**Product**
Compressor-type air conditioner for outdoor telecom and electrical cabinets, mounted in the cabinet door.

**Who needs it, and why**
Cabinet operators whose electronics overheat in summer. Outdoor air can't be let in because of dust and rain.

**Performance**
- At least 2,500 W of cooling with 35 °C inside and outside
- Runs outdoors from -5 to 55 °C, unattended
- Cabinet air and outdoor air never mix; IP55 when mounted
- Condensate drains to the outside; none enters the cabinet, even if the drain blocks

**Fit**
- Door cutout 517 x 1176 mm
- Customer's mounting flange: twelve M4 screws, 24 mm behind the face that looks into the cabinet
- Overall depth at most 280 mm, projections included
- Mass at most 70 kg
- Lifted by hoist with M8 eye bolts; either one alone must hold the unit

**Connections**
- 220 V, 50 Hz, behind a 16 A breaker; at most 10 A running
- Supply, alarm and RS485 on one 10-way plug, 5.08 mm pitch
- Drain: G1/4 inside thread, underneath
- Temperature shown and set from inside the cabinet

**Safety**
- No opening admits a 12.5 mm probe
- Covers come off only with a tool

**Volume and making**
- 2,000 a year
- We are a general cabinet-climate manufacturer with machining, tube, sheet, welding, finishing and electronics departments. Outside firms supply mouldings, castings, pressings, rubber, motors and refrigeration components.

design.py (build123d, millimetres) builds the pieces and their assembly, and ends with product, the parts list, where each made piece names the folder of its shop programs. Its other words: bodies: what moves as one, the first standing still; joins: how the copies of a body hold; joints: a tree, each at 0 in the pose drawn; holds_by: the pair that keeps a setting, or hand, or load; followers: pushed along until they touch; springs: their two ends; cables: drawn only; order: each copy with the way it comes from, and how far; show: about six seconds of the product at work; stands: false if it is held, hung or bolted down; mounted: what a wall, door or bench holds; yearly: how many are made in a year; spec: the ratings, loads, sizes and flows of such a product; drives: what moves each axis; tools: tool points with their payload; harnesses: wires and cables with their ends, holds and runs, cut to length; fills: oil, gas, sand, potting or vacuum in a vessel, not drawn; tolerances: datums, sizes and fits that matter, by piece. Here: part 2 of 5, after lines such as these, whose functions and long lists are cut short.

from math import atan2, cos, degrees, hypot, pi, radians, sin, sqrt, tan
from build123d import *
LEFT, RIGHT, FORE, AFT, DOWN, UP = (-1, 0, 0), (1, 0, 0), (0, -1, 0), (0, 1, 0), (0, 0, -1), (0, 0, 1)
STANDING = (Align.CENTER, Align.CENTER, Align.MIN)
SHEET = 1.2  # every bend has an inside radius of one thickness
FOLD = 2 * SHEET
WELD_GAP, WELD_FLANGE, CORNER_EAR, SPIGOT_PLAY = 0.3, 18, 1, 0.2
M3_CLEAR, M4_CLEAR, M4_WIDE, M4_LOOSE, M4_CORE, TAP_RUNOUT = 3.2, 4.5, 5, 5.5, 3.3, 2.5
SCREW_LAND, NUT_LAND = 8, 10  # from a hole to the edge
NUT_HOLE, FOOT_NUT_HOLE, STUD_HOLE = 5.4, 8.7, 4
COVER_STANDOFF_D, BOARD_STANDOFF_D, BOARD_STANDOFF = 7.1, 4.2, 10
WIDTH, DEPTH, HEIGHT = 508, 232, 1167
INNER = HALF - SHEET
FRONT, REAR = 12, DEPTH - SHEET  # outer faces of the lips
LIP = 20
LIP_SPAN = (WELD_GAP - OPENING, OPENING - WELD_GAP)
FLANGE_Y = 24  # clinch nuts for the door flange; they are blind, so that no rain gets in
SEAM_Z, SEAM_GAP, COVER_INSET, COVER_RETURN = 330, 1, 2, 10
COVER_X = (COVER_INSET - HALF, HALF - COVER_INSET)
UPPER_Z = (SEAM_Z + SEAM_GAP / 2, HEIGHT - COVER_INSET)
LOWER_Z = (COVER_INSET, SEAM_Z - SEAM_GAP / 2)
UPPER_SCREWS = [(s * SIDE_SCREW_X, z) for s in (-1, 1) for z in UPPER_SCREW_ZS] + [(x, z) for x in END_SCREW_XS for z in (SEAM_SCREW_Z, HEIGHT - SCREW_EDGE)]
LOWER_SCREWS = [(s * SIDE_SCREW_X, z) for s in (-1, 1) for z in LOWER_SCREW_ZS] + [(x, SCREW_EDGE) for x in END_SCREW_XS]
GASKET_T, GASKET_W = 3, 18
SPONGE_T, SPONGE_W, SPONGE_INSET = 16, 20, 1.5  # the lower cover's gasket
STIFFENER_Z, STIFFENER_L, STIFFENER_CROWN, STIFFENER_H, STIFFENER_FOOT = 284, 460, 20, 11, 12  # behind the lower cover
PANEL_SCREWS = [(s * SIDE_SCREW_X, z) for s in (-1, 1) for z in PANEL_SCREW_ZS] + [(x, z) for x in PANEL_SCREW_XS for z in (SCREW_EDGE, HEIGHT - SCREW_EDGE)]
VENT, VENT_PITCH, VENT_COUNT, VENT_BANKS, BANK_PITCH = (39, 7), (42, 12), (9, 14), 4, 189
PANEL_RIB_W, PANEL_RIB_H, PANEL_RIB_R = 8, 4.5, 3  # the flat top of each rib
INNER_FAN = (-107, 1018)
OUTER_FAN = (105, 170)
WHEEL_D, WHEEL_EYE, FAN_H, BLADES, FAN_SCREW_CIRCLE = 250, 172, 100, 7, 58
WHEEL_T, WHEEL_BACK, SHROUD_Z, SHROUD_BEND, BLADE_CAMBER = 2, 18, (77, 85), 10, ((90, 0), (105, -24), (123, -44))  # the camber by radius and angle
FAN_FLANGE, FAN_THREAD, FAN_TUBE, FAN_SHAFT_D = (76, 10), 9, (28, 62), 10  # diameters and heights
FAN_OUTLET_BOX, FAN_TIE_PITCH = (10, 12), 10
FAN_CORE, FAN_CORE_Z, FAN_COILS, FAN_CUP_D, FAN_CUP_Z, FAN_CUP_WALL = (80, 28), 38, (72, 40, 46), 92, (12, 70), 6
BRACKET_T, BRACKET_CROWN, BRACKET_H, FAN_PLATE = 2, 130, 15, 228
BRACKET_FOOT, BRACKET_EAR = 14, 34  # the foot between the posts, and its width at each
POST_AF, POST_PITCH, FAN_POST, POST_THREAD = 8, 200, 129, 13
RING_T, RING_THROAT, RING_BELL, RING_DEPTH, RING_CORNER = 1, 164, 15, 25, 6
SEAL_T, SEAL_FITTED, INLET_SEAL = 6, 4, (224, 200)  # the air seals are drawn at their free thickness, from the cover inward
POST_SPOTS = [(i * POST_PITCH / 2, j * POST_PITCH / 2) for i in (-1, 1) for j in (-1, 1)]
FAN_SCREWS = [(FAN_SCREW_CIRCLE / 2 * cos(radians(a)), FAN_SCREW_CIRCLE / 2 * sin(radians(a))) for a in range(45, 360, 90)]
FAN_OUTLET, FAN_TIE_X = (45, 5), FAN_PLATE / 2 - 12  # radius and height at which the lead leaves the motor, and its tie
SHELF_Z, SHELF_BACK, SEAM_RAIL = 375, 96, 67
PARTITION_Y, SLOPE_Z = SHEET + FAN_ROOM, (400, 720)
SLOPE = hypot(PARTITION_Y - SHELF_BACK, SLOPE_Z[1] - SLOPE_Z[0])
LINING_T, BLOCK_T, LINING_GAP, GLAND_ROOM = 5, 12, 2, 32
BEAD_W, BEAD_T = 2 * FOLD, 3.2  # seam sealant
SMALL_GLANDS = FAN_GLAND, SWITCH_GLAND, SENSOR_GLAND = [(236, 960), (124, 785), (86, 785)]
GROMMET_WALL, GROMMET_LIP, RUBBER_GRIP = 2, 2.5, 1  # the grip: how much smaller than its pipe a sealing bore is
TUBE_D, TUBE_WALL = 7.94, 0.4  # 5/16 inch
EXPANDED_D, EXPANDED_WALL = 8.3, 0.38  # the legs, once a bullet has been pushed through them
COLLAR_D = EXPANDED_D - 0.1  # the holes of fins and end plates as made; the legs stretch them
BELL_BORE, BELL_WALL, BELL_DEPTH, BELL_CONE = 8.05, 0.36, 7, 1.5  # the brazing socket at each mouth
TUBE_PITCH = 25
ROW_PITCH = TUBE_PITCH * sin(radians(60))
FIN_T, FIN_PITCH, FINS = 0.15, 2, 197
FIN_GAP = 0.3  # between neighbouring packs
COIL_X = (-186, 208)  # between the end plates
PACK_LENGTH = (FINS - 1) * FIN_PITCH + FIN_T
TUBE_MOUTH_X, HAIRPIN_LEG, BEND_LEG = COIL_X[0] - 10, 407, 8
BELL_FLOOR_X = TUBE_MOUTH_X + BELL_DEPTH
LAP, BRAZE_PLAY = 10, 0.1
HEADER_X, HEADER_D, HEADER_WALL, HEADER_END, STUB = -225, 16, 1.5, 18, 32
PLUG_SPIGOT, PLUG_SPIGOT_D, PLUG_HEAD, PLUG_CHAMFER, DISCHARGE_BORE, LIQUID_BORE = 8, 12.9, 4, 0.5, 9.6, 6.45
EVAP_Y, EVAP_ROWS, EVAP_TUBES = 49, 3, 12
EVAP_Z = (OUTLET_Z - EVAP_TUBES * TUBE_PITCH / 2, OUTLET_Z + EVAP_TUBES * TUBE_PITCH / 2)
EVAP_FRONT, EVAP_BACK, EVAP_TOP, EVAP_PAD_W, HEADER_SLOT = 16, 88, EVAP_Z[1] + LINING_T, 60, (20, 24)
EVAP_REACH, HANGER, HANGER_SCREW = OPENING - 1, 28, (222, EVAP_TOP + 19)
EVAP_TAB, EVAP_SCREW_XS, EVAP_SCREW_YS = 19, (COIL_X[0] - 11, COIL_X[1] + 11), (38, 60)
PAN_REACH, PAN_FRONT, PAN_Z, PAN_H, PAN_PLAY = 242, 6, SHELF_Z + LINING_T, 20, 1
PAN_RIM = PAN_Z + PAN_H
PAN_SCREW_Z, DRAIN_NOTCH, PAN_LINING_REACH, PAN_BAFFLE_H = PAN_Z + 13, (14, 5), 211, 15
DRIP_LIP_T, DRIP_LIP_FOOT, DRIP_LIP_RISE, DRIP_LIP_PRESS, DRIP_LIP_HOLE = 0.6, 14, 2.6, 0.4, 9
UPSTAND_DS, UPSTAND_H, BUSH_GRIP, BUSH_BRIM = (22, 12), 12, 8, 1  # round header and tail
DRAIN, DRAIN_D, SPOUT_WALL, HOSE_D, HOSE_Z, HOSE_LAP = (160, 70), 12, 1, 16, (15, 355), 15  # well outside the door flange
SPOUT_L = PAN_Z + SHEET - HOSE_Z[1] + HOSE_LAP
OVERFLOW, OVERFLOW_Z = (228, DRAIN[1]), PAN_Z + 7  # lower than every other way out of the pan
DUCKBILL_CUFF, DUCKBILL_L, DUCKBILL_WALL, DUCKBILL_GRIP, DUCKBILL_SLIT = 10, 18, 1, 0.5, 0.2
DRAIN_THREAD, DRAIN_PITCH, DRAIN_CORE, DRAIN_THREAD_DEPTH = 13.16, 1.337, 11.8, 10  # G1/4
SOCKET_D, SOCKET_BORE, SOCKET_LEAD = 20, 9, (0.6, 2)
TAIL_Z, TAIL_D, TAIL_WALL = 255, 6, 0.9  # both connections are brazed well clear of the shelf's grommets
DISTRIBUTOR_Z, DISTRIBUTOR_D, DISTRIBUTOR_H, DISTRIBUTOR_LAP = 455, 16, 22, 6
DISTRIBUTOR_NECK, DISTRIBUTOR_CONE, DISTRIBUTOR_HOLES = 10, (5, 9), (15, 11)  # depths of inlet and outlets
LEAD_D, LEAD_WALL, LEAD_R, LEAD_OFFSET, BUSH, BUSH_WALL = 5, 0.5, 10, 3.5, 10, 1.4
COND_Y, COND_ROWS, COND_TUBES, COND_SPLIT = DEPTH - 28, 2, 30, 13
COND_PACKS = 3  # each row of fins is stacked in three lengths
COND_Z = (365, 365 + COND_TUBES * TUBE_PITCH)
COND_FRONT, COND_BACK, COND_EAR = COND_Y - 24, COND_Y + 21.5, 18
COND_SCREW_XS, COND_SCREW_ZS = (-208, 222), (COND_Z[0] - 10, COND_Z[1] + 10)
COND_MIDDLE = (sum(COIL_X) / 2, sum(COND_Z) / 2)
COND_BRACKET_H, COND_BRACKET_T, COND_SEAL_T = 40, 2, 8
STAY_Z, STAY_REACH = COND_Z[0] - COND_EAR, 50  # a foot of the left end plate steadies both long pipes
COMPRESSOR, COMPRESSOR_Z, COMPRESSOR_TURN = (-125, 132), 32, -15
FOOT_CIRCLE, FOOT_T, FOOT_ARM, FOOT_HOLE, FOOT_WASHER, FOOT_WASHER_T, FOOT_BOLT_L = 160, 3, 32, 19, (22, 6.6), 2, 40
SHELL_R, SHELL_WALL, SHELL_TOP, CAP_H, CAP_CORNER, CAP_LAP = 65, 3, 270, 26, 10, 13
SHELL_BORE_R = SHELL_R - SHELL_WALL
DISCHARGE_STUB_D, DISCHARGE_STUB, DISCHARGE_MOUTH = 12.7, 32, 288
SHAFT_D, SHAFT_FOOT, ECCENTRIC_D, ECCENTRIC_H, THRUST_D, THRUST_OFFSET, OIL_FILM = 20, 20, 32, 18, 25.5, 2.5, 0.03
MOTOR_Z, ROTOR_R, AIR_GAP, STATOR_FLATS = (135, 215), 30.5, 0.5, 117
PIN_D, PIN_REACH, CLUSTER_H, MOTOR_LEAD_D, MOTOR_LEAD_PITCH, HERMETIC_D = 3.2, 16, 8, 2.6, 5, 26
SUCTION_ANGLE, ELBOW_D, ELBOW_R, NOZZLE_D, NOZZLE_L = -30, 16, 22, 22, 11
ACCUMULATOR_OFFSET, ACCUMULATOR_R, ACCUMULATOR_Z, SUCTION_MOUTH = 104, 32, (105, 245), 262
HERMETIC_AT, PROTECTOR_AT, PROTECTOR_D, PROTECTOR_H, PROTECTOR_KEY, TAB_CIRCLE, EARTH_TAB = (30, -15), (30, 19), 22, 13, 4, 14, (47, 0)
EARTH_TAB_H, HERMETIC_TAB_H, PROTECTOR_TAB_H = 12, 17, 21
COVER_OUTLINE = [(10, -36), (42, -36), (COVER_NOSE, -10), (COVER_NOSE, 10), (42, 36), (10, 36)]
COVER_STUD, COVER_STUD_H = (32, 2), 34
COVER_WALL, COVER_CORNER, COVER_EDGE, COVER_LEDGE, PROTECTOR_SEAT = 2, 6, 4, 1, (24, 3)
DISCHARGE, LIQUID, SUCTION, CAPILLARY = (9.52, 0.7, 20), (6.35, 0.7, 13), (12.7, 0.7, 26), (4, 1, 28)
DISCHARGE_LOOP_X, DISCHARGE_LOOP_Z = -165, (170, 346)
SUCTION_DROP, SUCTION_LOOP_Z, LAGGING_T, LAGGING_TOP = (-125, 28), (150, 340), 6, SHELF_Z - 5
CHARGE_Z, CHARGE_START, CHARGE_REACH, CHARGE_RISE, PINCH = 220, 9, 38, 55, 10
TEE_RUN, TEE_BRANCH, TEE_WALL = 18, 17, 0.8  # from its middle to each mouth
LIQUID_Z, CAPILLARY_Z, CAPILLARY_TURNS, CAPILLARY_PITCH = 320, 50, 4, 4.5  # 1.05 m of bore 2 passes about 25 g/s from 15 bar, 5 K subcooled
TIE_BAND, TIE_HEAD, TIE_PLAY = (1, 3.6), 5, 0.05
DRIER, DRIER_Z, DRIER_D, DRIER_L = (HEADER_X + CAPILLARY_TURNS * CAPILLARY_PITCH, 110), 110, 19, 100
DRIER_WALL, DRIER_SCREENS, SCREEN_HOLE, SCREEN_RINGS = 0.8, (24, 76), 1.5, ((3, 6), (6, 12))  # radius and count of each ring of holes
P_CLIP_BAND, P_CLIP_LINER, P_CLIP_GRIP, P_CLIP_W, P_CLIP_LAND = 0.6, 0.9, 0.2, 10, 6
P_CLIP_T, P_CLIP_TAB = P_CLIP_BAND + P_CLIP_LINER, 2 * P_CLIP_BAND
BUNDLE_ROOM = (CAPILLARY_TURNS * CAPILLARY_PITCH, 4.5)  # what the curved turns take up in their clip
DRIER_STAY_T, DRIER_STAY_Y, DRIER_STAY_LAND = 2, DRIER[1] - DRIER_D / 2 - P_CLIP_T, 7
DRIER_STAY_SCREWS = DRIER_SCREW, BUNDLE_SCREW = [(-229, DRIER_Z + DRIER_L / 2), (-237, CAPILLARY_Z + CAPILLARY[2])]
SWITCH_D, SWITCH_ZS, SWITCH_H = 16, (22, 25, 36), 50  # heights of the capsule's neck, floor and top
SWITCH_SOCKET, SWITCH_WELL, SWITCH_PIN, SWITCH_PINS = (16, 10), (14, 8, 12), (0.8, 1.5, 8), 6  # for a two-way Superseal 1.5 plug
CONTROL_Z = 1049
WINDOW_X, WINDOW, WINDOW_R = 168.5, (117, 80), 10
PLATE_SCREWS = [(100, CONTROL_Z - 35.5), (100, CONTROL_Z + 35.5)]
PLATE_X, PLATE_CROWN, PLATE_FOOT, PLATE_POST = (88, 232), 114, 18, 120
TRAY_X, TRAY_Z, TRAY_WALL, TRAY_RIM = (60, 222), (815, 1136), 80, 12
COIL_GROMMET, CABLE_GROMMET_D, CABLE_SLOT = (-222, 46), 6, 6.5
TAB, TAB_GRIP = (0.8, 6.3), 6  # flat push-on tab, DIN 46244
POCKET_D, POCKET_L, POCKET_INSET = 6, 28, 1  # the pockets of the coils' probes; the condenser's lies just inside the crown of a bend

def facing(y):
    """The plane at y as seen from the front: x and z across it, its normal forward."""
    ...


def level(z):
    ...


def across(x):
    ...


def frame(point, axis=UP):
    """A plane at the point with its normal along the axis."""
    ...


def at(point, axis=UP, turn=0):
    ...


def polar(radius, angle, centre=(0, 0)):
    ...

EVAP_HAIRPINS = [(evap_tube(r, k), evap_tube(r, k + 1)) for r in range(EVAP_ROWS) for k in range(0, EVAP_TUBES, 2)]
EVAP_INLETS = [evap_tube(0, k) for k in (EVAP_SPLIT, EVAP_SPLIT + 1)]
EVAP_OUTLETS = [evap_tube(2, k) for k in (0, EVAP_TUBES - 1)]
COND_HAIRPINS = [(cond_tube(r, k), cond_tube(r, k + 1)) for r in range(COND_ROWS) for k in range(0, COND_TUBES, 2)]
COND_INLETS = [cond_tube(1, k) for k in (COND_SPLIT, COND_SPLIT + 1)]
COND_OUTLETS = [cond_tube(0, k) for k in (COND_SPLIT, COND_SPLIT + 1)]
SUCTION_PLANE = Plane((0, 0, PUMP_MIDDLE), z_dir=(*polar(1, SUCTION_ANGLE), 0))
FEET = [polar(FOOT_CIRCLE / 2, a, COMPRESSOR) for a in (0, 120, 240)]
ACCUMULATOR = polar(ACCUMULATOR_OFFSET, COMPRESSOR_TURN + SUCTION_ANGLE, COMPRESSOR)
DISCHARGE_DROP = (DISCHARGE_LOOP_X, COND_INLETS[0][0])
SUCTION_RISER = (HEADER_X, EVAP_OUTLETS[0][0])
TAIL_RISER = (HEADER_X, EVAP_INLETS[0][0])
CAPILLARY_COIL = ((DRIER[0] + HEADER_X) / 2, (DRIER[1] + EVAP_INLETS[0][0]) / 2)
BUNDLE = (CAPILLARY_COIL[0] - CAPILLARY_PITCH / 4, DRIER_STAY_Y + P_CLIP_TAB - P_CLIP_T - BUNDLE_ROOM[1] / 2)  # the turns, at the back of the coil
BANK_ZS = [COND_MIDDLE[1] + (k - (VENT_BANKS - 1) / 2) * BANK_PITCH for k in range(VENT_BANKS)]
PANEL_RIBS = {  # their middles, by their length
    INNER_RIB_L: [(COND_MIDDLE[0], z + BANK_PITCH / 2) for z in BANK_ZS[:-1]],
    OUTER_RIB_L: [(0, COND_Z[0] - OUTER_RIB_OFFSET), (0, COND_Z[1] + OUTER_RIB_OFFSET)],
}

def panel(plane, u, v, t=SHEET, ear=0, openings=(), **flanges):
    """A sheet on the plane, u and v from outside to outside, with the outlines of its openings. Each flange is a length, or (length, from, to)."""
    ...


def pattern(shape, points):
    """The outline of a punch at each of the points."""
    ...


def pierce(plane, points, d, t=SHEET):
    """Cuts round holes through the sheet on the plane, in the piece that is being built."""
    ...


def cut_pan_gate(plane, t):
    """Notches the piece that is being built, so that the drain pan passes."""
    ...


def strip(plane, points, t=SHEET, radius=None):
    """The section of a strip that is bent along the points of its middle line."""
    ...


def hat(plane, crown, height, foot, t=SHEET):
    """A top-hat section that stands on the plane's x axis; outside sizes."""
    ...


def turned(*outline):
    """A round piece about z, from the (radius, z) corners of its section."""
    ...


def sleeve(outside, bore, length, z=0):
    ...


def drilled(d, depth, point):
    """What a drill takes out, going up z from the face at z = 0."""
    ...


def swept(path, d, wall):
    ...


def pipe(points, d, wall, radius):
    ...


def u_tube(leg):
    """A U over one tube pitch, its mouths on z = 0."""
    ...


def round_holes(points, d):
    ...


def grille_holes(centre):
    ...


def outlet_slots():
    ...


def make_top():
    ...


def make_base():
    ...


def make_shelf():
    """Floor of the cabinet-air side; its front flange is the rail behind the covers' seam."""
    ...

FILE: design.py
def make_drier_stay():
    """An angle on the left side that carries the clips of drier and capillary; its lower part is cut back for the capillary's turns."""
    plane, low, high = facing(DRIER_STAY_Y), BUNDLE_SCREW[1] - NUT_LAND, DRIER_SCREW[1] + NUT_LAND
    with BuildPart() as part:
        add(panel(plane, (-INNER, DRIER_SCREW[0] + DRIER_STAY_LAND), (low, high), DRIER_STAY_T, left=WELD_FLANGE))
        with BuildSketch(plane), Locations((BUNDLE_SCREW[0] + DRIER_STAY_LAND, low)):
            Rectangle(WELD_FLANGE, high - low - 2 * NUT_LAND, align=Align.MIN)
        extrude(amount=DRIER_STAY_T, mode=Mode.SUBTRACT)
        pierce(plane, DRIER_STAY_SCREWS, NUT_HOLE, DRIER_STAY_T)
    return part.part


def tray_bead(z, way, back):
    """Sealant in the right front corner of base, shelf or top, and along the edge of its flange as far as back. z: the tray's outer face; way: 1 if its flanges rise."""
    lip, edge = facing(FRONT + SHEET), z + way * WELD_FLANGE
    corner = [(LIP_SPAN[1], z), (INNER, z), (INNER, edge), (INNER - BEAD_W, edge), (INNER - BEAD_W, z + way * BEAD_W), (LIP_SPAN[1], z + way * BEAD_W)]
    with BuildPart() as part:
        with BuildSketch(lip):
            Polygon(*corner[::way], align=None)
        extrude(amount=-BEAD_T)
        with BuildSketch(lip), Locations((INNER - FOLD / 2, edge + way * BEAD_T / 2)):
            Rectangle(FOLD, BEAD_T)
        extrude(amount=FRONT + SHEET - back)
    return part.part


def make_seam_sealant():
    """One bead keeps outdoor air and rain from the cabinet's air: it covers the laps and bend reliefs of shelf, partition and top."""
    wall = [(SHELF_BACK, SHELF_Z), (SHELF_BACK, SLOPE_Z[0]), (PARTITION_Y, SLOPE_Z[1]), (PARTITION_Y, HEIGHT - BEAD_T)]
    with BuildPart() as part:
        with BuildSketch(across(INNER)):
            Polygon(*wall, *[(y - BEAD_T, z) for y, z in reversed(wall)], align=None)
        extrude(amount=-BEAD_W)
        with BuildSketch(Plane.YZ), Locations((SHELF_BACK, SHELF_Z - SHEET + WELD_FLANGE + BEAD_T), (PARTITION_Y, HEIGHT - SHEET)):
            Rectangle(BEAD_T, BEAD_W, align=Align.MAX)
        extrude(amount=INNER - SHEET)
        add([tray_bead(SHELF_Z - SHEET, 1, SHELF_BACK), tray_bead(HEIGHT, -1, PARTITION_Y)])
        split(bisect_by=level(HEIGHT - SHEET), keep=Keep.BOTTOM)
        mirror(about=Plane.YZ)
        add([make_shelf(), make_top()], mode=Mode.SUBTRACT)
    return part.part


def make_right_corner_sealant():
    """The base's front corners stand inside the cabinet, as far back as the door flange."""
    with BuildPart() as part:
        add(tray_bead(0, 1, 2 * FLANGE_Y))
        add(make_base(), mode=Mode.SUBTRACT)
    return part.part


def make_left_corner_sealant():
    with BuildPart() as part:
        mirror(make_right_corner_sealant(), about=Plane.YZ)
    return part.part


def make_drain_socket():
    """G1/4 from below, a hose tail above."""
    top = HOSE_Z[0] + HOSE_LAP
    with BuildPart() as part:
        add(turned((0, 0), (HOSE_D / 2, 0), (HOSE_D / 2, SHEET), (SOCKET_D / 2, SHEET), (SOCKET_D / 2, HOSE_Z[0]),
                   (DRAIN_D / 2, HOSE_Z[0]), (DRAIN_D / 2, top - SOCKET_LEAD[1]), (DRAIN_D / 2 - SOCKET_LEAD[0], top), (0, top)))
        Cylinder(SOCKET_BORE / 2, top, align=STANDING, mode=Mode.SUBTRACT)
        Cylinder(DRAIN_CORE / 2, DRAIN_THREAD_DEPTH + TAP_RUNOUT, align=STANDING, mode=Mode.SUBTRACT)
        Cylinder(DRAIN_THREAD / 2, DRAIN_THREAD_DEPTH, align=STANDING, mode=Mode.SUBTRACT)
    return part.part


# ======================================================================== Covers and foam


def cover(z, openings):
    return panel(facing(SHEET), COVER_X, z, ear=CORNER_EAR, openings=openings, left=-COVER_RETURN, right=-COVER_RETURN, low=-COVER_RETURN, high=-COVER_RETURN)


def make_upper_cover():
    window = pattern(RectangleRounded(*WINDOW, WINDOW_R), [(WINDOW_X, CONTROL_Z)])
    return cover(UPPER_Z, round_holes(UPPER_SCREWS + PLATE_SCREWS, M4_LOOSE) + window + grille_holes(INNER_FAN) + outlet_slots())


def make_lower_cover():
    """It parts the outdoor air from the cabinet's, so its corners are welded shut and ground; the beads are not drawn"""
    return cover(LOWER_Z, round_holes(LOWER_SCREWS, M4_LOOSE))


def make_cover_stiffener():
    """It keeps the lower cover's top edge, which has no screws, pressed into the gasket."""
    with BuildPart() as part:
        extrude(hat(Plane.YZ, STIFFENER_CROWN, STIFFENER_H, STIFFENER_FOOT), amount=STIFFENER_L / 2, both=True)
    return part.part


def make_outdoor_panel():
    """A rib is embossed outward above and below each bank of vents; they keep the sheet flat and off the fins.
    None meets the condenser's seal, which has flat sheet under it all round."""
    vents = pattern(Rectangle(*VENT), [spot.position + (COND_MIDDLE[0], z) for z in BANK_ZS for spot in GridLocations(*VENT_PITCH, *VENT_COUNT)])
    openings = round_holes(PANEL_SCREWS, M4_LOOSE) + grille_holes(OUTER_FAN) + vents
    with BuildPart() as part:
        add(panel(facing(DEPTH), COVER_X, (LOWER_Z[0], UPPER_Z[1]), openings=openings), clean=False)
        for face, mode in ((DEPTH, Mode.ADD), (REAR, Mode.SUBTRACT)):
            with BuildSketch(facing(face + PANEL_RIB_H)):
                for length, middles in PANEL_RIBS.items():
                    with Locations(*middles):
                        RectangleRounded(length, PANEL_RIB_W, PANEL_RIB_R)
            extrude(amount=PANEL_RIB_H, taper=-45, clean=False, mode=mode)
    return part.part


def foam_frame(plane, u, v, t, width=GASKET_W):
    with BuildPart() as part:
        with BuildSketch(plane), Locations((sum(u) / 2, sum(v) / 2)):
            Rectangle(u[1] - u[0], v[1] - v[0])
            Rectangle(u[1] - u[0] - 2 * width, v[1] - v[0] - 2 * width, mode=Mode.SUBTRACT)
        extrude(amount=t)
    return part.part


def make_upper_gasket():
    """It has the cabinet's air on both sides. It lies on the case's lips; the cover's edge sinks a third into it."""
    past = SEAM_GAP / 2
    with BuildPart() as part:
        add(foam_frame(facing(FRONT), (COVER_X[0] - past, COVER_X[1] + past), (UPPER_Z[0] - past, UPPER_Z[1] + past), GASKET_T))
        pierce(facing(FRONT), UPPER_SCREWS, COVER_STANDOFF_D, GASKET_T)
        cut_pan_gate(facing(FRONT), GASKET_T)
    return part.part


def make_lower_gasket():
    """It is stuck inside the cover, whose face squeezes it by a third on the flat of the lips; it is drawn at its free thickness.
    It fills the cover's foot to above the base's lip, so that spray runs off into the base."""
    plane = facing(SHEET + SPONGE_T)
    with BuildPart() as part:
        add(foam_frame(plane, (COVER_X[0] + SPONGE_INSET, COVER_X[1] - SPONGE_INSET), (LOWER_Z[0] + SPONGE_INSET, LOWER_Z[1] - SPONGE_INSET), SPONGE_T, SPONGE_W))
        pierce(plane, LOWER_SCREWS, COVER_STANDOFF_D, SPONGE_T)
    return part.part


def make_condenser_seal():
    return foam_frame(facing(REAR), (COIL_X[0] - GASKET_W / 2, COIL_X[1] + GASKET_W / 2), (COND_Z[0] - GASKET_W / 2, COND_Z[1] + GASKET_W / 2), COND_SEAL_T)


def make_inlet_seal():
    return sleeve(*INLET_SEAL, SEAL_T)


def make_slope_lining():
    return panel(Plane.XY, (BEAD_W - INNER, INNER - BEAD_W), (LINING_GAP, SLOPE - LINING_GAP), LINING_T)


def make_upper_lining():
    with BuildPart() as part:
        add(panel(facing(PARTITION_Y), (BEAD_W - INNER, INNER - BEAD_W), (SLOPE_Z[1] + LINING_GAP / 2, TRAY_Z[0] - LINING_GAP), LINING_T))
        add(panel(facing(PARTITION_Y), (BEAD_W - INNER, TRAY_X[0] - LINING_GAP), (SLOPE_Z[1] + LINING_GAP / 2, INNER_FAN[1] - FAN_PLATE / 2 - LINING_GAP), LINING_T))
        pierce(facing(PARTITION_Y), [SWITCH_GLAND, SENSOR_GLAND], GLAND_ROOM, LINING_T)
    return part.part


def make_cover_lining():
    """It keeps the compressor's heat and noise out of the cabinet."""
    margin = SPONGE_INSET + SPONGE_W + LINING_GAP / 2
    return panel(facing(SHEET + LINING_T), (COVER_X[0] + margin, COVER_X[1] - margin), (LOWER_Z[0] + margin, STIFFENER_Z - STIFFENER_CROWN / 2 - STIFFENER_FOOT - LINING_GAP), LINING_T)


def make_pan_lining():
    with BuildPart() as part:
        add(panel(level(SHELF_Z), (-PAN_LINING_REACH, PAN_LINING_REACH), (FRONT + FOLD, EVAP_BACK - PAN_PLAY / 2), LINING_T))
        pierce(level(SHELF_Z), [DRAIN], 2 * DRAIN_D, LINING_T)
    return part.part


def make_pan_baffle():
    """It is stuck inside the pan's back wall, and keeps the air from blowing under the coil and over the water."""
    return panel(facing(EVAP_BACK - SHEET), (COIL_X[0] + PAN_PLAY, COIL_X[1] - PAN_PLAY), (PAN_RIM - PAN_BAFFLE_H, PAN_RIM), LINING_T)


def make_coil_top_pad():
    return panel(level(EVAP_Z[1]), COIL_X, (EVAP_Y - EVAP_PAD_W / 2, EVAP_Y + EVAP_PAD_W / 2), LINING_T)


def make_side_block():
    """A foam baffle between the evaporator's top and the side of the case."""
    return panel(Plane.XY, (0, INNER - EVAP_REACH), (0, EVAP_BACK - FRONT - FOLD), BLOCK_T)


# ======================================================================== Fans


def make_fan_bracket():
    with BuildPart() as part:
        extrude(hat(Plane.YZ, BRACKET_CROWN, BRACKET_H, (FAN_PLATE - BRACKET_CROWN) / 2, BRACKET_T), amount=FAN_PLATE / 2, both=True)
        with BuildSketch(), PolarLocations(BRACKET_CROWN / 2 + BRACKET_FOOT, 2, 90):
            Rectangle(FAN_PLATE / 2, FAN_PLATE - 2 * BRACKET_EAR, align=(Align.MIN, Align.CENTER))
        extrude(amount=BRACKET_T, mode=Mode.SUBTRACT)
        pierce(level(0), POST_SPOTS, M4_CLEAR, BRACKET_T)
        pierce(level(BRACKET_H - BRACKET_T), FAN_SCREWS, M4_CLEAR, BRACKET_T)
        pierce(level(BRACKET_H - BRACKET_T), [(FAN_TIE_X, s * FAN_TIE_PITCH / 2) for s in (-1, 1)], M4_CLEAR, BRACKET_T)  # for the tie on the motor's lead
    return part.part


def make_inlet_ring():
    """A square plate with the bell mouth drawn into it."""
    throat = RING_THROAT / 2 + RING_T / 2
    with BuildPart() as part:
        revolve(strip(Plane.XZ, [(FAN_PLATE, RING_T / 2), (throat, RING_T / 2), (throat, RING_T - RING_DEPTH)], RING_T, RING_BELL), axis=Axis.Z)
        with BuildSketch():
            RectangleRounded(FAN_PLATE, FAN_PLATE, RING_CORNER)
        extrude(amount=RING_DEPTH, both=True, mode=Mode.INTERSECT)
        pierce(level(0), POST_SPOTS, M4_CLEAR, RING_T)
    return part.part


def post(length):
    with BuildPart() as part:
        with BuildSketch():
            RegularPolygon(POST_AF / 2, 6, major_radius=False)
        extrude(amount=length)
        with Locations(at((0, 0, 0)), at((0, 0, length), DOWN)):
            Cylinder(STUD_HOLE / 2, POST_THREAD, align=STANDING, mode=Mode.SUBTRACT)
            Cylinder(M4_CORE / 2, POST_THREAD + TAP_RUNOUT, align=STANDING, mode=Mode.SUBTRACT)
    return part.part


def make_fan_post():
    return post(FAN_POST)


def make_controller_post():
    return post(PLATE_POST)


def make_fan_stator():
    with BuildPart() as part:
        for d, height in (FAN_FLANGE, FAN_TUBE):
            Cylinder(d / 2, height, align=STANDING)
        with Locations((0, 0, FAN_CORE_Z)):
            Cylinder(FAN_CORE[0] / 2, FAN_CORE[1])
            add(sleeve(*FAN_COILS, -FAN_COILS[2] / 2))
        pierce(level(FAN_CUP_Z[0] - OIL_FILM), [(0, 0)], FAN_SHAFT_D + 2 * OIL_FILM, FAN_TUBE[1])
        with Locations((FAN_OUTLET[0], 0, FAN_OUTLET[1])):
            Box(*FAN_OUTLET_BOX, FAN_FLANGE[1], align=(Align.MAX, Align.CENTER, Align.CENTER))  # outlet of the lead
        pierce(level(0), FAN_SCREWS, STUD_HOLE, FAN_THREAD)
    return part.part


def make_fan_wheel():
    """Rotor cup, shaft and backward-curved wheel; it turns anticlockwise seen from the inlet."""
    rim, eye, (skirt, crown) = WHEEL_D / 2, (WHEEL_EYE + WHEEL_T) / 2, FAN_CUP_Z
    shroud = [(rim, SHROUD_Z[0]), (eye, SHROUD_Z[1]), (eye, FAN_H)]
    with BuildPart() as rotor:
        with Locations((0, 0, skirt)):
            Cylinder(FAN_CUP_D / 2, crown - skirt, align=STANDING)
            chamfer(rotor.edges().sort_by(Axis.Z)[-1], FAN_CUP_WALL)
            Cylinder(FAN_CORE[0] / 2 + AIR_GAP, crown - skirt - FAN_CUP_WALL, align=STANDING, mode=Mode.SUBTRACT)
            Cylinder(FAN_SHAFT_D / 2, crown - skirt, align=STANDING)
    with BuildPart() as part:
        with BuildSketch(level(WHEEL_BACK + WHEEL_T / 2)):
            with BuildLine(mode=Mode.PRIVATE) as camber:
                ThreePointArc(*[polar(*point) for point in BLADE_CAMBER])
            with PolarLocations(0, BLADES):
                SlotArc(camber.wire(), WHEEL_T)
        extrude(amount=FAN_H - WHEEL_BACK - WHEEL_T)
        with BuildSketch(Plane.XZ):
            with BuildLine():
                FilletPolyline(*shroud, radius=SHROUD_BEND + WHEEL_T / 2)
                Polyline(shroud[-1], (rim, FAN_H), shroud[0])
            make_face()
        revolve(axis=Axis.Z, mode=Mode.SUBTRACT)
        revolve(strip(Plane.XZ, shroud, WHEEL_T, SHROUD_BEND), axis=Axis.Z)
        add(sleeve(WHEEL_D, FAN_CUP_D - WHEEL_T, WHEEL_T, WHEEL_BACK))
        add(rotor.part)
    return part.part


# ======================================================================== Coils


def fin_holes(tubes):
    return [(0, (k + 0.25 - tubes / 2) * TUBE_PITCH) for k in range(tubes)]


def fin_pack(tubes):
    """One row of fins, stacked along z; each collar reaches the next fin."""
    with BuildPart() as fin:
        with BuildSketch():
            Rectangle(ROW_PITCH - FIN_GAP, tubes * TUBE_PITCH - FIN_GAP)
            with Locations(*fin_holes(tubes)):
                Circle((COLLAR_D + FIN_T) / 2, mode=Mode.SUBTRACT)
        extrude(amount=FIN_T)
    with BuildPart() as part:
        with BuildSketch(), Locations(*fin_holes(tubes)):
            Circle(COLLAR_D / 2 + FIN_T)
            Circle(COLLAR_D / 2, mode=Mode.SUBTRACT)
        extrude(amount=PACK_LENGTH)
        with Locations(*[(0, 0, k * FIN_PITCH) for k in range(FINS)]):
            add(fin.part, clean=False)
    return part.part


def make_evaporator_fins():
    return fin_pack(EVAP_TUBES)


def make_condenser_fins():
    return fin_pack(COND_TUBES // COND_PACKS)


def make_hairpin():
    """It is laced through the coil as plain tube; then its legs are expanded into fins and end plates, and its mouths are belled."""
    stations = [(BELL_BORE / 2 + BELL_WALL, BELL_WALL, z) for z in (0, BELL_DEPTH)]
    stations += [(EXPANDED_D / 2, EXPANDED_WALL, z) for z in (BELL_DEPTH + BELL_CONE, HAIRPIN_LEG - BELL_CONE)] + [(TUBE_D / 2, TUBE_WALL, HAIRPIN_LEG)]
    leg = turned(*[(r, z) for r, _, z in stations], *[(r - wall, z) for r, wall, z in reversed(stations)])
    with BuildPart() as part:
        with BuildSketch(level(HAIRPIN_LEG)), Locations((-TUBE_PITCH / 2, 0)):
            Circle(TUBE_D / 2)
            Circle(TUBE_D / 2 - TUBE_WALL, mode=Mode.SUBTRACT)
        revolve(axis=Axis((0, 0, HAIRPIN_LEG), AFT), revolution_arc=180)
        with PolarLocations(TUBE_PITCH / 2, 2):
            add(leg, rotation=(0, 0, 180))
    return part.part


def make_return_bend():
    return u_tube(BEND_LEG)


def evaporator_plate(end):
    """end: 0 left, 1 right. The flanges point away from the fins, and so does the tab on the toe that reaches the pan's front wall.
    What drips off the bends runs to the drain through the notches."""
    way, plane, foot = 2 * end - 1, across(COIL_X[end] - SHEET * (1 - end)), PAN_Z + SHEET
    with BuildPart() as part:
        add(panel(plane, (PAN_FRONT + SHEET, EVAP_BACK), (foot, EVAP_TOP), high=(way * LIP, EVAP_FRONT, EVAP_BACK - FOLD),
                  left=(way * EVAP_TAB, foot + 2 * PAN_PLAY, PAN_RIM),
                  right=(way * EVAP_REACH - COIL_X[end], PAN_RIM + PAN_PLAY, EVAP_TOP - 2 * FOLD)))
        with BuildSketch(plane), Locations((0, PAN_RIM)):
            Rectangle(EVAP_FRONT, EVAP_TOP - PAN_RIM, align=Align.MIN)
        extrude(amount=SHEET, mode=Mode.SUBTRACT)
        pierce(plane, [tube for pair in EVAP_HAIRPINS for tube in pair], COLLAR_D)
        with BuildSketch(plane), Locations((EVAP_Y, foot)), GridLocations(2 * ROW_PITCH, 0, 2, 1):
            Rectangle(*DRAIN_NOTCH, align=(Align.CENTER, Align.MIN))
        extrude(amount=SHEET, mode=Mode.SUBTRACT)
        pierce(level(EVAP_TOP - SHEET), [(EVAP_SCREW_XS[end], y) for y in EVAP_SCREW_YS], NUT_HOLE)
        pierce(facing(PAN_FRONT + FOLD), [(EVAP_SCREW_XS[end], PAN_SCREW_Z)], NUT_HOLE)
    return part.part


def make_left_evaporator_plate():
    return evaporator_plate(0)


def make_right_evaporator_plate():
    return evaporator_plate(1)


def make_evaporator_top():
    """The coil hangs from it; its front flange seals against the upper cover."""
    with BuildPart() as part:
        add(panel(level(EVAP_TOP), (-EVAP_REACH, EVAP_REACH), (SHEET + SEAL_FITTED, EVAP_BACK), low=-WELD_FLANGE, high=HANGER))
        pierce(level(EVAP_TOP), [(x, y) for x in EVAP_SCREW_XS for y in EVAP_SCREW_YS], M4_CLEAR)
        pierce(level(EVAP_TOP), [COIL_GROMMET], CABLE_GROMMET_D + 2 * GROMMET_WALL)
        pierce(facing(EVAP_BACK), [(s * HANGER_SCREW[0], HANGER_SCREW[1]) for s in (-1, 1)], M4_LOOSE)
        with BuildSketch(level(EVAP_TOP)), Locations((HEADER_X - HEADER_SLOT[0] / 2, SUCTION_RISER[1])):
            SlotCenterToCenter(*HEADER_SLOT)
        extrude(amount=SHEET, mode=Mode.SUBTRACT)
    return part.part


def make_evaporator_seal():
    return panel(facing(SHEET + SEAL_T), (-EVAP_REACH, EVAP_REACH), (EVAP_TOP + SHEET - WELD_FLANGE, EVAP_TOP - SHEET), SEAL_T)


def make_drain_pan():
    """It lies under the coil and all its cold pipes, and reaches forward into the cover, for the drops that the air takes along.
    Its corners are welded tight before coating; the beads are not drawn"""
    with BuildPart() as part:
        add(panel(level(PAN_Z), (-PAN_REACH, PAN_REACH), (PAN_FRONT, EVAP_BACK), ear=CORNER_EAR, left=PAN_H, right=PAN_H, low=PAN_H, high=PAN_H))
        pierce(level(PAN_Z), [DRAIN, OVERFLOW], DRAIN_D)
        for riser, d in zip((SUCTION_RISER, TAIL_RISER), UPSTAND_DS):
            pierce(level(PAN_Z), [riser], d)
        pierce(facing(PAN_FRONT + SHEET), [(x, PAN_SCREW_Z) for x in EVAP_SCREW_XS], M4_LOOSE)
    return part.part


def make_drip_lip():
    """It is stuck on the pan's front wall and presses on the cover just under the slots, so that what falls ahead of the pan runs back into it. It is drawn free."""
    t, tip = DRIP_LIP_T, (SHEET - DRIP_LIP_PRESS, PAN_RIM + DRIP_LIP_RISE)
    with BuildPart() as part:
        with BuildSketch(Plane.YZ):
            Polygon((PAN_FRONT, PAN_RIM - DRIP_LIP_FOOT), (PAN_FRONT, PAN_RIM), (PAN_FRONT + SHEET, PAN_RIM), (PAN_FRONT + SHEET, PAN_RIM + t),
                    (tip[0], tip[1] + t), tip, (PAN_FRONT - 2 * t, PAN_RIM), (PAN_FRONT - 2 * t, PAN_RIM - DRIP_LIP_FOOT), align=None)
        extrude(amount=PAN_REACH - FOLD, both=True)
        pierce(facing(PAN_FRONT), [(x, PAN_SCREW_Z) for x in EVAP_SCREW_XS], DRIP_LIP_HOLE, 2 * t)
    return part.part


def make_drain_spout():
    return sleeve(DRAIN_D, DRAIN_D - 2 * SPOUT_WALL, SPOUT_L)


def upstand(d):
    """It keeps the pan's water from a pipe's way through the floor."""
    return sleeve(d, d - 2 * SPOUT_WALL, UPSTAND_H)


def make_header_upstand():
    return upstand(UPSTAND_DS[0])


def make_tail_upstand():
    return upstand(UPSTAND_DS[1])


def drip_bush(pipe_d, d):
    """It centres a pipe in its upstand, whose rim is z = 0, and sheds what runs down the pipe into the pan."""
    bore, spigot, brim = (pipe_d - RUBBER_GRIP) / 2, d / 2 - SPOUT_WALL, d / 2 + BUSH_BRIM
    return turned((bore, -BUSH_GRIP), (spigot, -BUSH_GRIP), (spigot, 0), (brim, 0), (brim, BUSH_BRIM), (bore, GROMMET_LIP))


def make_overflow_duckbill():
    """Water opens its lips; the outer fan's pressure shuts them. The spout ends on z = 0."""
    solids = []
    for wall in (DUCKBILL_WALL, 0):
        r, lip = (DRAIN_D - DUCKBILL_GRIP) / 2 + wall, DUCKBILL_SLIT / 2 + wall
        with BuildPart() as solid:
            with BuildSketch(Plane.XZ):
                Polygon((-lip, -DUCKBILL_L), (lip, -DUCKBILL_L), (2 * r, DUCKBILL_CUFF), (-2 * r, DUCKBILL_CUFF), align=None)
            extrude(amount=DRAIN_D, both=True)
            Cylinder(r, 2 * DUCKBILL_L, mode=Mode.INTERSECT)
        solids.append(solid.part)
    with BuildPart() as part:
        add(solids[0])
        add(solids[1], mode=Mode.SUBTRACT)
    return part.part


def condenser_plate(end, **foot):
    way, plane = 2 * end - 1, across(COIL_X[end] - SHEET * (1 - end))
    with BuildPart() as part:
        add(panel(plane, (COND_FRONT, COND_BACK), (STAY_Z, COND_Z[1] + COND_EAR), left=COND_SCREW_XS[end] + way * SCREW_LAND - COIL_X[end], **foot))
        pierce(plane, [tube for pair in COND_HAIRPINS for tube in pair], COLLAR_D)
        pierce(facing(COND_FRONT + SHEET), [(COND_SCREW_XS[end], z) for z in COND_SCREW_ZS], M4_LOOSE)
    return part.part


def make_left_condenser_plate():
    with BuildPart() as part:
        add(condenser_plate(0, low=-STAY_REACH))
        for (y, _), (d, _, _) in ((COND_INLETS[0], DISCHARGE), (COND_OUTLETS[0], LIQUID)):
            pierce(level(STAY_Z), [(HEADER_X, y)], d + 2 * GROMMET_WALL)
    return part.part


def make_right_condenser_plate():
    return condenser_plate(1)

def header(stubs):
    """A tube up z with a hole toward +x at each stub's height."""
    with BuildPart() as part:
        add(sleeve(HEADER_D, HEADER_D - 2 * HEADER_WALL, max(stubs) + HEADER_END))
        pierce(Plane.YZ, [(0, z) for z in stubs], BELL_BORE, HEADER_D)
    return part.part


def make_suction_header():
    return header([z - TAIL_Z for _, z in EVAP_OUTLETS])


def make_condenser_header():
    return header([HEADER_END, HEADER_END + TUBE_PITCH])


def make_header_stub():
    return sleeve(TUBE_D, TUBE_D - 2 * TUBE_WALL, STUB)


def make_header_cap():
    """The header's end lies on z = 0."""
    spigot = PLUG_SPIGOT_D / 2
    return turned((0, -PLUG_HEAD), (HEADER_D / 2, -PLUG_HEAD), (HEADER_D / 2, 0), (spigot, 0), (spigot, PLUG_SPIGOT - PLUG_CHAMFER), (spigot - PLUG_CHAMFER, PLUG_SPIGOT), (0, PLUG_SPIGOT))


def reducer(bore):
    with BuildPart() as part:
        add(make_header_cap())
        Hole(bore / 2)
    return part.part


def make_discharge_reducer():
    return reducer(DISCHARGE_BORE)


def make_liquid_reducer():
    return reducer(LIQUID_BORE)


def make_distributor():
    """One socket below opens into two above."""
    with BuildPart() as part:
        add(turned((0, 0), (DISTRIBUTOR_NECK / 2, 0), (DISTRIBUTOR_NECK / 2, DISTRIBUTOR_CONE[0]),
                   (DISTRIBUTOR_D / 2, DISTRIBUTOR_CONE[1]), (DISTRIBUTOR_D / 2, DISTRIBUTOR_H), (0, DISTRIBUTOR_H)))
        add(drilled(TAIL_D + BRAZE_PLAY, DISTRIBUTOR_HOLES[0], 140), mode=Mode.SUBTRACT)
        with Locations(*[at((s * LEAD_OFFSET, 0, DISTRIBUTOR_H), DOWN) for s in (-1, 1)]):
            add(drilled(LEAD_D + BRAZE_PLAY, DISTRIBUTOR_HOLES[1], 118), mode=Mode.SUBTRACT)
    return part.part


def make_distributor_tail():
    return sleeve(TAIL_D, TAIL_D - 2 * TAIL_WALL, DISTRIBUTOR_Z + DISTRIBUTOR_LAP - TAIL_Z)


def feeder_route(k):
    tube, x = EVAP_INLETS[k], HEADER_X + (1 - 2 * k) * LEAD_OFFSET
    return [(BELL_FLOOR_X, *tube), (x, *tube), (x, tube[0], DISTRIBUTOR_Z + DISTRIBUTOR_H - DISTRIBUTOR_LAP)]


def make_lower_feeder():
    return pipe(feeder_route(0), LEAD_D, LEAD_WALL, LEAD_R)


def make_upper_feeder():
    return pipe(feeder_route(1), LEAD_D, LEAD_WALL, LEAD_R)


def make_feeder_bush():
    return sleeve(TUBE_D, TUBE_D - 2 * BUSH_WALL, BUSH)


def make_sensor_pocket():
    """One is brazed along a feeder, so that its probe reads the boiling temperature even when the coil is starved;
    the other on a bend of the condenser, for the condensing temperature."""
    return sleeve(POCKET_D, POCKET_D - 2 * TUBE_WALL, POCKET_L, -POCKET_L / 2)


# ======================================================================== Refrigerant pipes


def discharge_route():
    """The loop takes up the compressor's shaking."""
    (low, high), riser = DISCHARGE_LOOP_Z, (HEADER_X, COND_INLETS[0][0])
    return [(*COMPRESSOR, COMPRESSOR_Z + DISCHARGE_MOUTH - LAP), (*COMPRESSOR, high), (*DISCHARGE_DROP, high), (*DISCHARGE_DROP, low),
            (*riser, low), (*riser, COND_INLETS[0][1] - HEADER_END - PLUG_HEAD + LAP)]


def make_discharge_line():
    return pipe(discharge_route(), *DISCHARGE)


def liquid_route():
    y, z = COND_OUTLETS[0]
    return [(HEADER_X, y, z - HEADER_END - PLUG_HEAD + LAP), (HEADER_X, y, LIQUID_Z), (*DRIER, LIQUID_Z), (*DRIER, DRIER_Z + DRIER_L - LAP)]


def make_liquid_line():
    return pipe(liquid_route(), *LIQUID)


def make_capillary():
    (d, wall, radius), y, middle = CAPILLARY, EVAP_INLETS[0][0], CAPILLARY_COIL[1]
    with BuildLine() as turns:
        Helix(CAPILLARY_PITCH, CAPILLARY_TURNS * CAPILLARY_PITCH, radius)
    with BuildLine() as path:
        FilletPolyline((*DRIER, DRIER_Z + LAP), (*DRIER, CAPILLARY_Z), (DRIER[0], middle, CAPILLARY_Z), radius=radius)
        add(Plane((DRIER[0], middle, CAPILLARY_Z + radius), DOWN, LEFT) * turns.edge())
        FilletPolyline((HEADER_X, middle, CAPILLARY_Z), (HEADER_X, y, CAPILLARY_Z), (HEADER_X, y, TAIL_Z + LAP), radius=radius)
    return swept(path.wire(), d, wall)


def make_capillary_tie():
    """It bundles the turns, which lie side by side along x, so that they don't chafe."""
    (t, width), d = TIE_BAND, CAPILLARY[0]
    with BuildPart() as part:
        with BuildSketch(Plane.XZ):
            SlotCenterToCenter((CAPILLARY_TURNS - 1) * CAPILLARY_PITCH, d + 2 * t)
            with Locations((0, (d + TIE_HEAD) / 2)):
                Rectangle(TIE_HEAD, TIE_HEAD)
            SlotCenterToCenter((CAPILLARY_TURNS - 1) * CAPILLARY_PITCH, d + TIE_PLAY, mode=Mode.SUBTRACT)
        extrude(amount=width / 2, both=True)
    return part.part


def clip_loop(centre, room, screw, inner, outer):
    """A loop round what stands upright at the centre and takes up the room."""
    with BuildPart() as part:
        with BuildSketch(level(screw[1])), Locations(centre):
            for grow, mode in ((2 * outer, Mode.ADD), (2 * inner, Mode.SUBTRACT)):
                if room[0] > room[1]:
                    SlotOverall(room[0] + grow, room[1] + grow, mode=mode)
                else:
                    Circle((room[0] + grow) / 2, mode=mode)
        extrude(amount=P_CLIP_W / 2, both=True)
    return part.part


def p_clip(centre, room, screw):
    with BuildPart() as part:
        with BuildSketch(level(screw[1])), Locations((screw[0] - P_CLIP_LAND, DRIER_STAY_Y)):
            Rectangle(centre[0] - screw[0] + P_CLIP_LAND, P_CLIP_TAB, align=Align.MIN)
        extrude(amount=P_CLIP_W / 2, both=True)
        add(clip_loop(centre, room, screw, 0, P_CLIP_LINER), mode=Mode.SUBTRACT)
        add(clip_loop(centre, room, screw, P_CLIP_LINER, P_CLIP_T))
        pierce(facing(DRIER_STAY_Y + P_CLIP_TAB), [screw], M4_LOOSE, P_CLIP_TAB)
    return part.part


def make_drier_clip():
    return p_clip(DRIER, (DRIER_D, DRIER_D), DRIER_SCREW)


def make_drier_clip_liner():
    return clip_loop(DRIER, (DRIER_D, DRIER_D), DRIER_SCREW, -P_CLIP_GRIP, P_CLIP_LINER)


def make_capillary_clip():
    return p_clip(BUNDLE, BUNDLE_ROOM, BUNDLE_SCREW)


def make_capillary_clip_liner():
    return clip_loop(BUNDLE, BUNDLE_ROOM, BUNDLE_SCREW, -P_CLIP_GRIP, P_CLIP_LINER)


def suction_route(start, end):
    low, high = SUCTION_LOOP_Z
    return [(*ACCUMULATOR, start), (*ACCUMULATOR, high), (*SUCTION_DROP, high), (*SUCTION_DROP, low), (*SUCTION_RISER, low), (*SUCTION_RISER, end)]


def make_suction_line():
    return pipe(suction_route(COMPRESSOR_Z + SUCTION_MOUTH - LAP, CHARGE_Z - TEE_RUN + LAP), *SUCTION)


def make_charging_tee():
    """Its run lies along z and its branch along x; each pipe stops on the floor of its socket."""
    (run, run_wall, _), (branch, branch_wall, _) = SUCTION, LIQUID
    with BuildPart() as part:
        Cylinder(run / 2 + TEE_WALL, 2 * TEE_RUN)
        with Locations(across(0)):
            Cylinder(branch / 2 + TEE_WALL, TEE_BRANCH, align=STANDING)
        pierce(level(-TEE_RUN), [(0, 0)], run - 2 * run_wall, 2 * TEE_RUN)
        pierce(across(0), [(0, 0)], branch - 2 * branch_wall, TEE_BRANCH)
        for z in (-TEE_RUN, TEE_RUN - LAP):
            pierce(level(z), [(0, 0)], run + BRAZE_PLAY, LAP)
        pierce(across(CHARGE_START), [(0, 0)], branch + BRAZE_PLAY, TEE_BRANCH)
    return part.part


def make_suction_stub():
    """From the tee into the header."""
    return sleeve(SUCTION[0], SUCTION[0] - 2 * SUCTION[1], TAIL_Z - CHARGE_Z - TEE_RUN + 2 * LAP)


def make_suction_lagging():
    """It runs on over the tee and the header's end, up to the shelf."""
    with BuildPart() as part:
        add(pipe(suction_route(COMPRESSOR_Z + SUCTION_MOUTH + LAP, LAGGING_TOP), SUCTION[0] + 2 * LAGGING_T, LAGGING_T, SUCTION[2]))
        pierce(level(TAIL_Z), [SUCTION_RISER], HEADER_D, LAGGING_TOP - TAIL_Z)
        pierce(level(CHARGE_Z - TEE_RUN), [SUCTION_RISER], SUCTION[0] + 2 * TEE_WALL, 2 * TEE_RUN)
        pierce(across(HEADER_X), [(SUCTION_RISER[1], CHARGE_Z)], LIQUID[0] + 2 * TEE_WALL, HEADER_D)
    return part.part


def make_charging_tube():
    """It leaves the tee along x. It is fitted open; once the circuit is charged, its upper end is pinched and brazed shut."""
    d, wall, radius = LIQUID
    neck = CHARGE_RISE - PINCH
    flat = (pi * (d - wall) / 2 + wall, 2 * wall)
    with BuildPart() as part:
        add(pipe([(CHARGE_START, 0, 0), (CHARGE_REACH, 0, 0), (CHARGE_REACH, 0, neck - 1.2 * d)], d, wall, radius))
        for inset, shut, mode in ((0, flat, Mode.ADD), (wall, (flat[0] - 2 * wall, BRAZE_PLAY), Mode.SUBTRACT)):
            with BuildSketch(level(neck - 1.2 * d)), Locations((CHARGE_REACH, 0)):
                Circle(d / 2 - inset)
            with BuildSketch(level(neck)), Locations((CHARGE_REACH, 0)):
                SlotOverall(*shut, rotation=90)
            loft(mode=mode)
        with BuildSketch(level(neck)), Locations((CHARGE_REACH, 0)):
            SlotOverall(*flat, rotation=90)
        extrude(amount=PINCH)
    return part.part


def make_filter_drier():
    """Beads of molecular sieve lie between its two screens; they are not drawn"""
    r, low, high = DRIER_D / 2 - DRIER_WALL, (CAPILLARY[0] + BRAZE_PLAY) / 2, (LIQUID[0] + BRAZE_PLAY) / 2
    inside = [(low, 0), (low, LAP + 1), (r, 2 * LAP), (r, DRIER_L - 2 * LAP), (high, DRIER_L - LAP - 1), (high, DRIER_L)]
    with BuildPart() as part:
        add(turned(*[(x + DRIER_WALL, z) for x, z in inside], *reversed(inside)))
        with BuildSketch(*map(level, DRIER_SCREENS)):
            Circle(r + DRIER_WALL / 2)
            for radius, count in SCREEN_RINGS:
                with PolarLocations(radius, count):
                    Circle(SCREEN_HOLE / 2, mode=Mode.SUBTRACT)
        extrude(amount=DRIER_WALL / 2, both=True)
    return part.part


def make_pressure_switch():
    """Its quarter-inch stub is lapped into the head of the condenser's outlet header, at z = 0, away from the compressor's shaking.
    Rain reaches it, so its socket takes a sealed plug."""
    (neck, floor, top), stub, r = SWITCH_ZS, LIQUID[0] / 2, SWITCH_D / 2
    foot, bore = -LAP, stub - LIQUID[1]
    with BuildPart() as part:
        add(turned((bore, foot), (stub, foot), (stub, neck), (r, floor), (r, top), (0, top), (0, floor), (bore, floor)))
        with BuildSketch(level(top)):
            SlotOverall(*SWITCH_SOCKET)
        extrude(amount=SWITCH_H - top)
        with BuildSketch(level(SWITCH_H)):
            SlotOverall(*SWITCH_WELL[:2])
        extrude(amount=-SWITCH_WELL[2], mode=Mode.SUBTRACT)
        with Locations((0, 0, SWITCH_H - SWITCH_WELL[2])), GridLocations(SWITCH_PINS, 0, 2, 1):
            Box(*SWITCH_PIN, align=STANDING)
    return part.part


# ======================================================================== Compressor, bought whole


def cover_outline(grow=0):
    with BuildSketch() as outline:
        Polygon(*COVER_OUTLINE, align=None)
        fillet(outline.vertices(), COVER_CORNER)
        if grow:
            offset(amount=grow)
    return outline.sketch


def make_compressor_shell():
    """The barrel with its suction nozzle; its ends run out into the welds on the caps."""
    low, high = FOOT_T + CAP_H - CAP_LAP, SHELL_TOP - CAP_H + CAP_LAP
    with BuildPart() as part:
        add(turned((0, low), (SHELL_BORE_R, low), (SHELL_R, low + SHELL_WALL), (SHELL_R, high - SHELL_WALL), (SHELL_BORE_R, high), (0, high)))
        with Locations(SUCTION_PLANE):
            Cylinder(NOZZLE_D / 2, SHELL_R + NOZZLE_L, align=STANDING)
            Cylinder(ELBOW_D / 2, SHELL_R + NOZZLE_L, align=STANDING, mode=Mode.SUBTRACT)
        Cylinder(SHELL_BORE_R, SHELL_TOP, align=STANDING, mode=Mode.SUBTRACT)
    return part.part


def make_compressor_bottom_cap():
    """A drawn cup that stands on z = 0."""
    with BuildPart() as part:
        Cylinder(SHELL_BORE_R, CAP_H, align=STANDING)
        fillet(part.edges().sort_by(Axis.Z)[0], CAP_CORNER)
        offset(amount=-SHELL_WALL, openings=part.faces().sort_by(Axis.Z)[-1])
    return part.part


def make_compressor_top_cap():
    """Its crown is z = 0. It carries the discharge stub, the earth tab, and the terminal cover's ledge and stud."""
    with BuildPart() as part:
        mirror(make_compressor_bottom_cap(), about=Plane.XY)
        with BuildSketch():
            add(cover_outline(COVER_LEDGE))
        extrude(amount=-COVER_WALL)
        with Locations(frame((0, 0, DISCHARGE_MOUTH - SHELL_TOP), DOWN)):
            Cylinder(DISCHARGE_STUB_D / 2, DISCHARGE_STUB, align=STANDING)
            Cylinder((DISCHARGE[0] + BRAZE_PLAY) / 2, DISCHARGE_STUB, align=STANDING, mode=Mode.SUBTRACT)
        with Locations(COVER_STUD):
            Cylinder(STUD_HOLE / 2, COVER_STUD_H, align=STANDING)
        with Locations(PROTECTOR_AT):
            add(sleeve(PROTECTOR_SEAT[0], PROTECTOR_D, PROTECTOR_SEAT[1]))
            Box(PROTECTOR_SEAT[0] + 2, PROTECTOR_KEY, PROTECTOR_SEAT[1], align=STANDING, mode=Mode.SUBTRACT)
        with Locations(EARTH_TAB):
            Box(*TAB, EARTH_TAB_H, align=STANDING)
        pierce(level(-SHELL_WALL), [HERMETIC_AT], HERMETIC_D, SHELL_WALL)
    return part.part


def make_compressor_foot():
    with BuildPart() as part:
        with BuildSketch():
            Circle(SHELL_BORE_R - CAP_CORNER)
            with PolarLocations(FOOT_CIRCLE / 4, len(FEET), -COMPRESSOR_TURN):
                SlotCenterToCenter(FOOT_CIRCLE / 2, FOOT_ARM)
            with PolarLocations(FOOT_CIRCLE / 2, len(FEET), -COMPRESSOR_TURN):
                Circle(FOOT_HOLE / 2, mode=Mode.SUBTRACT)
        extrude(amount=FOOT_T)
    return part.part
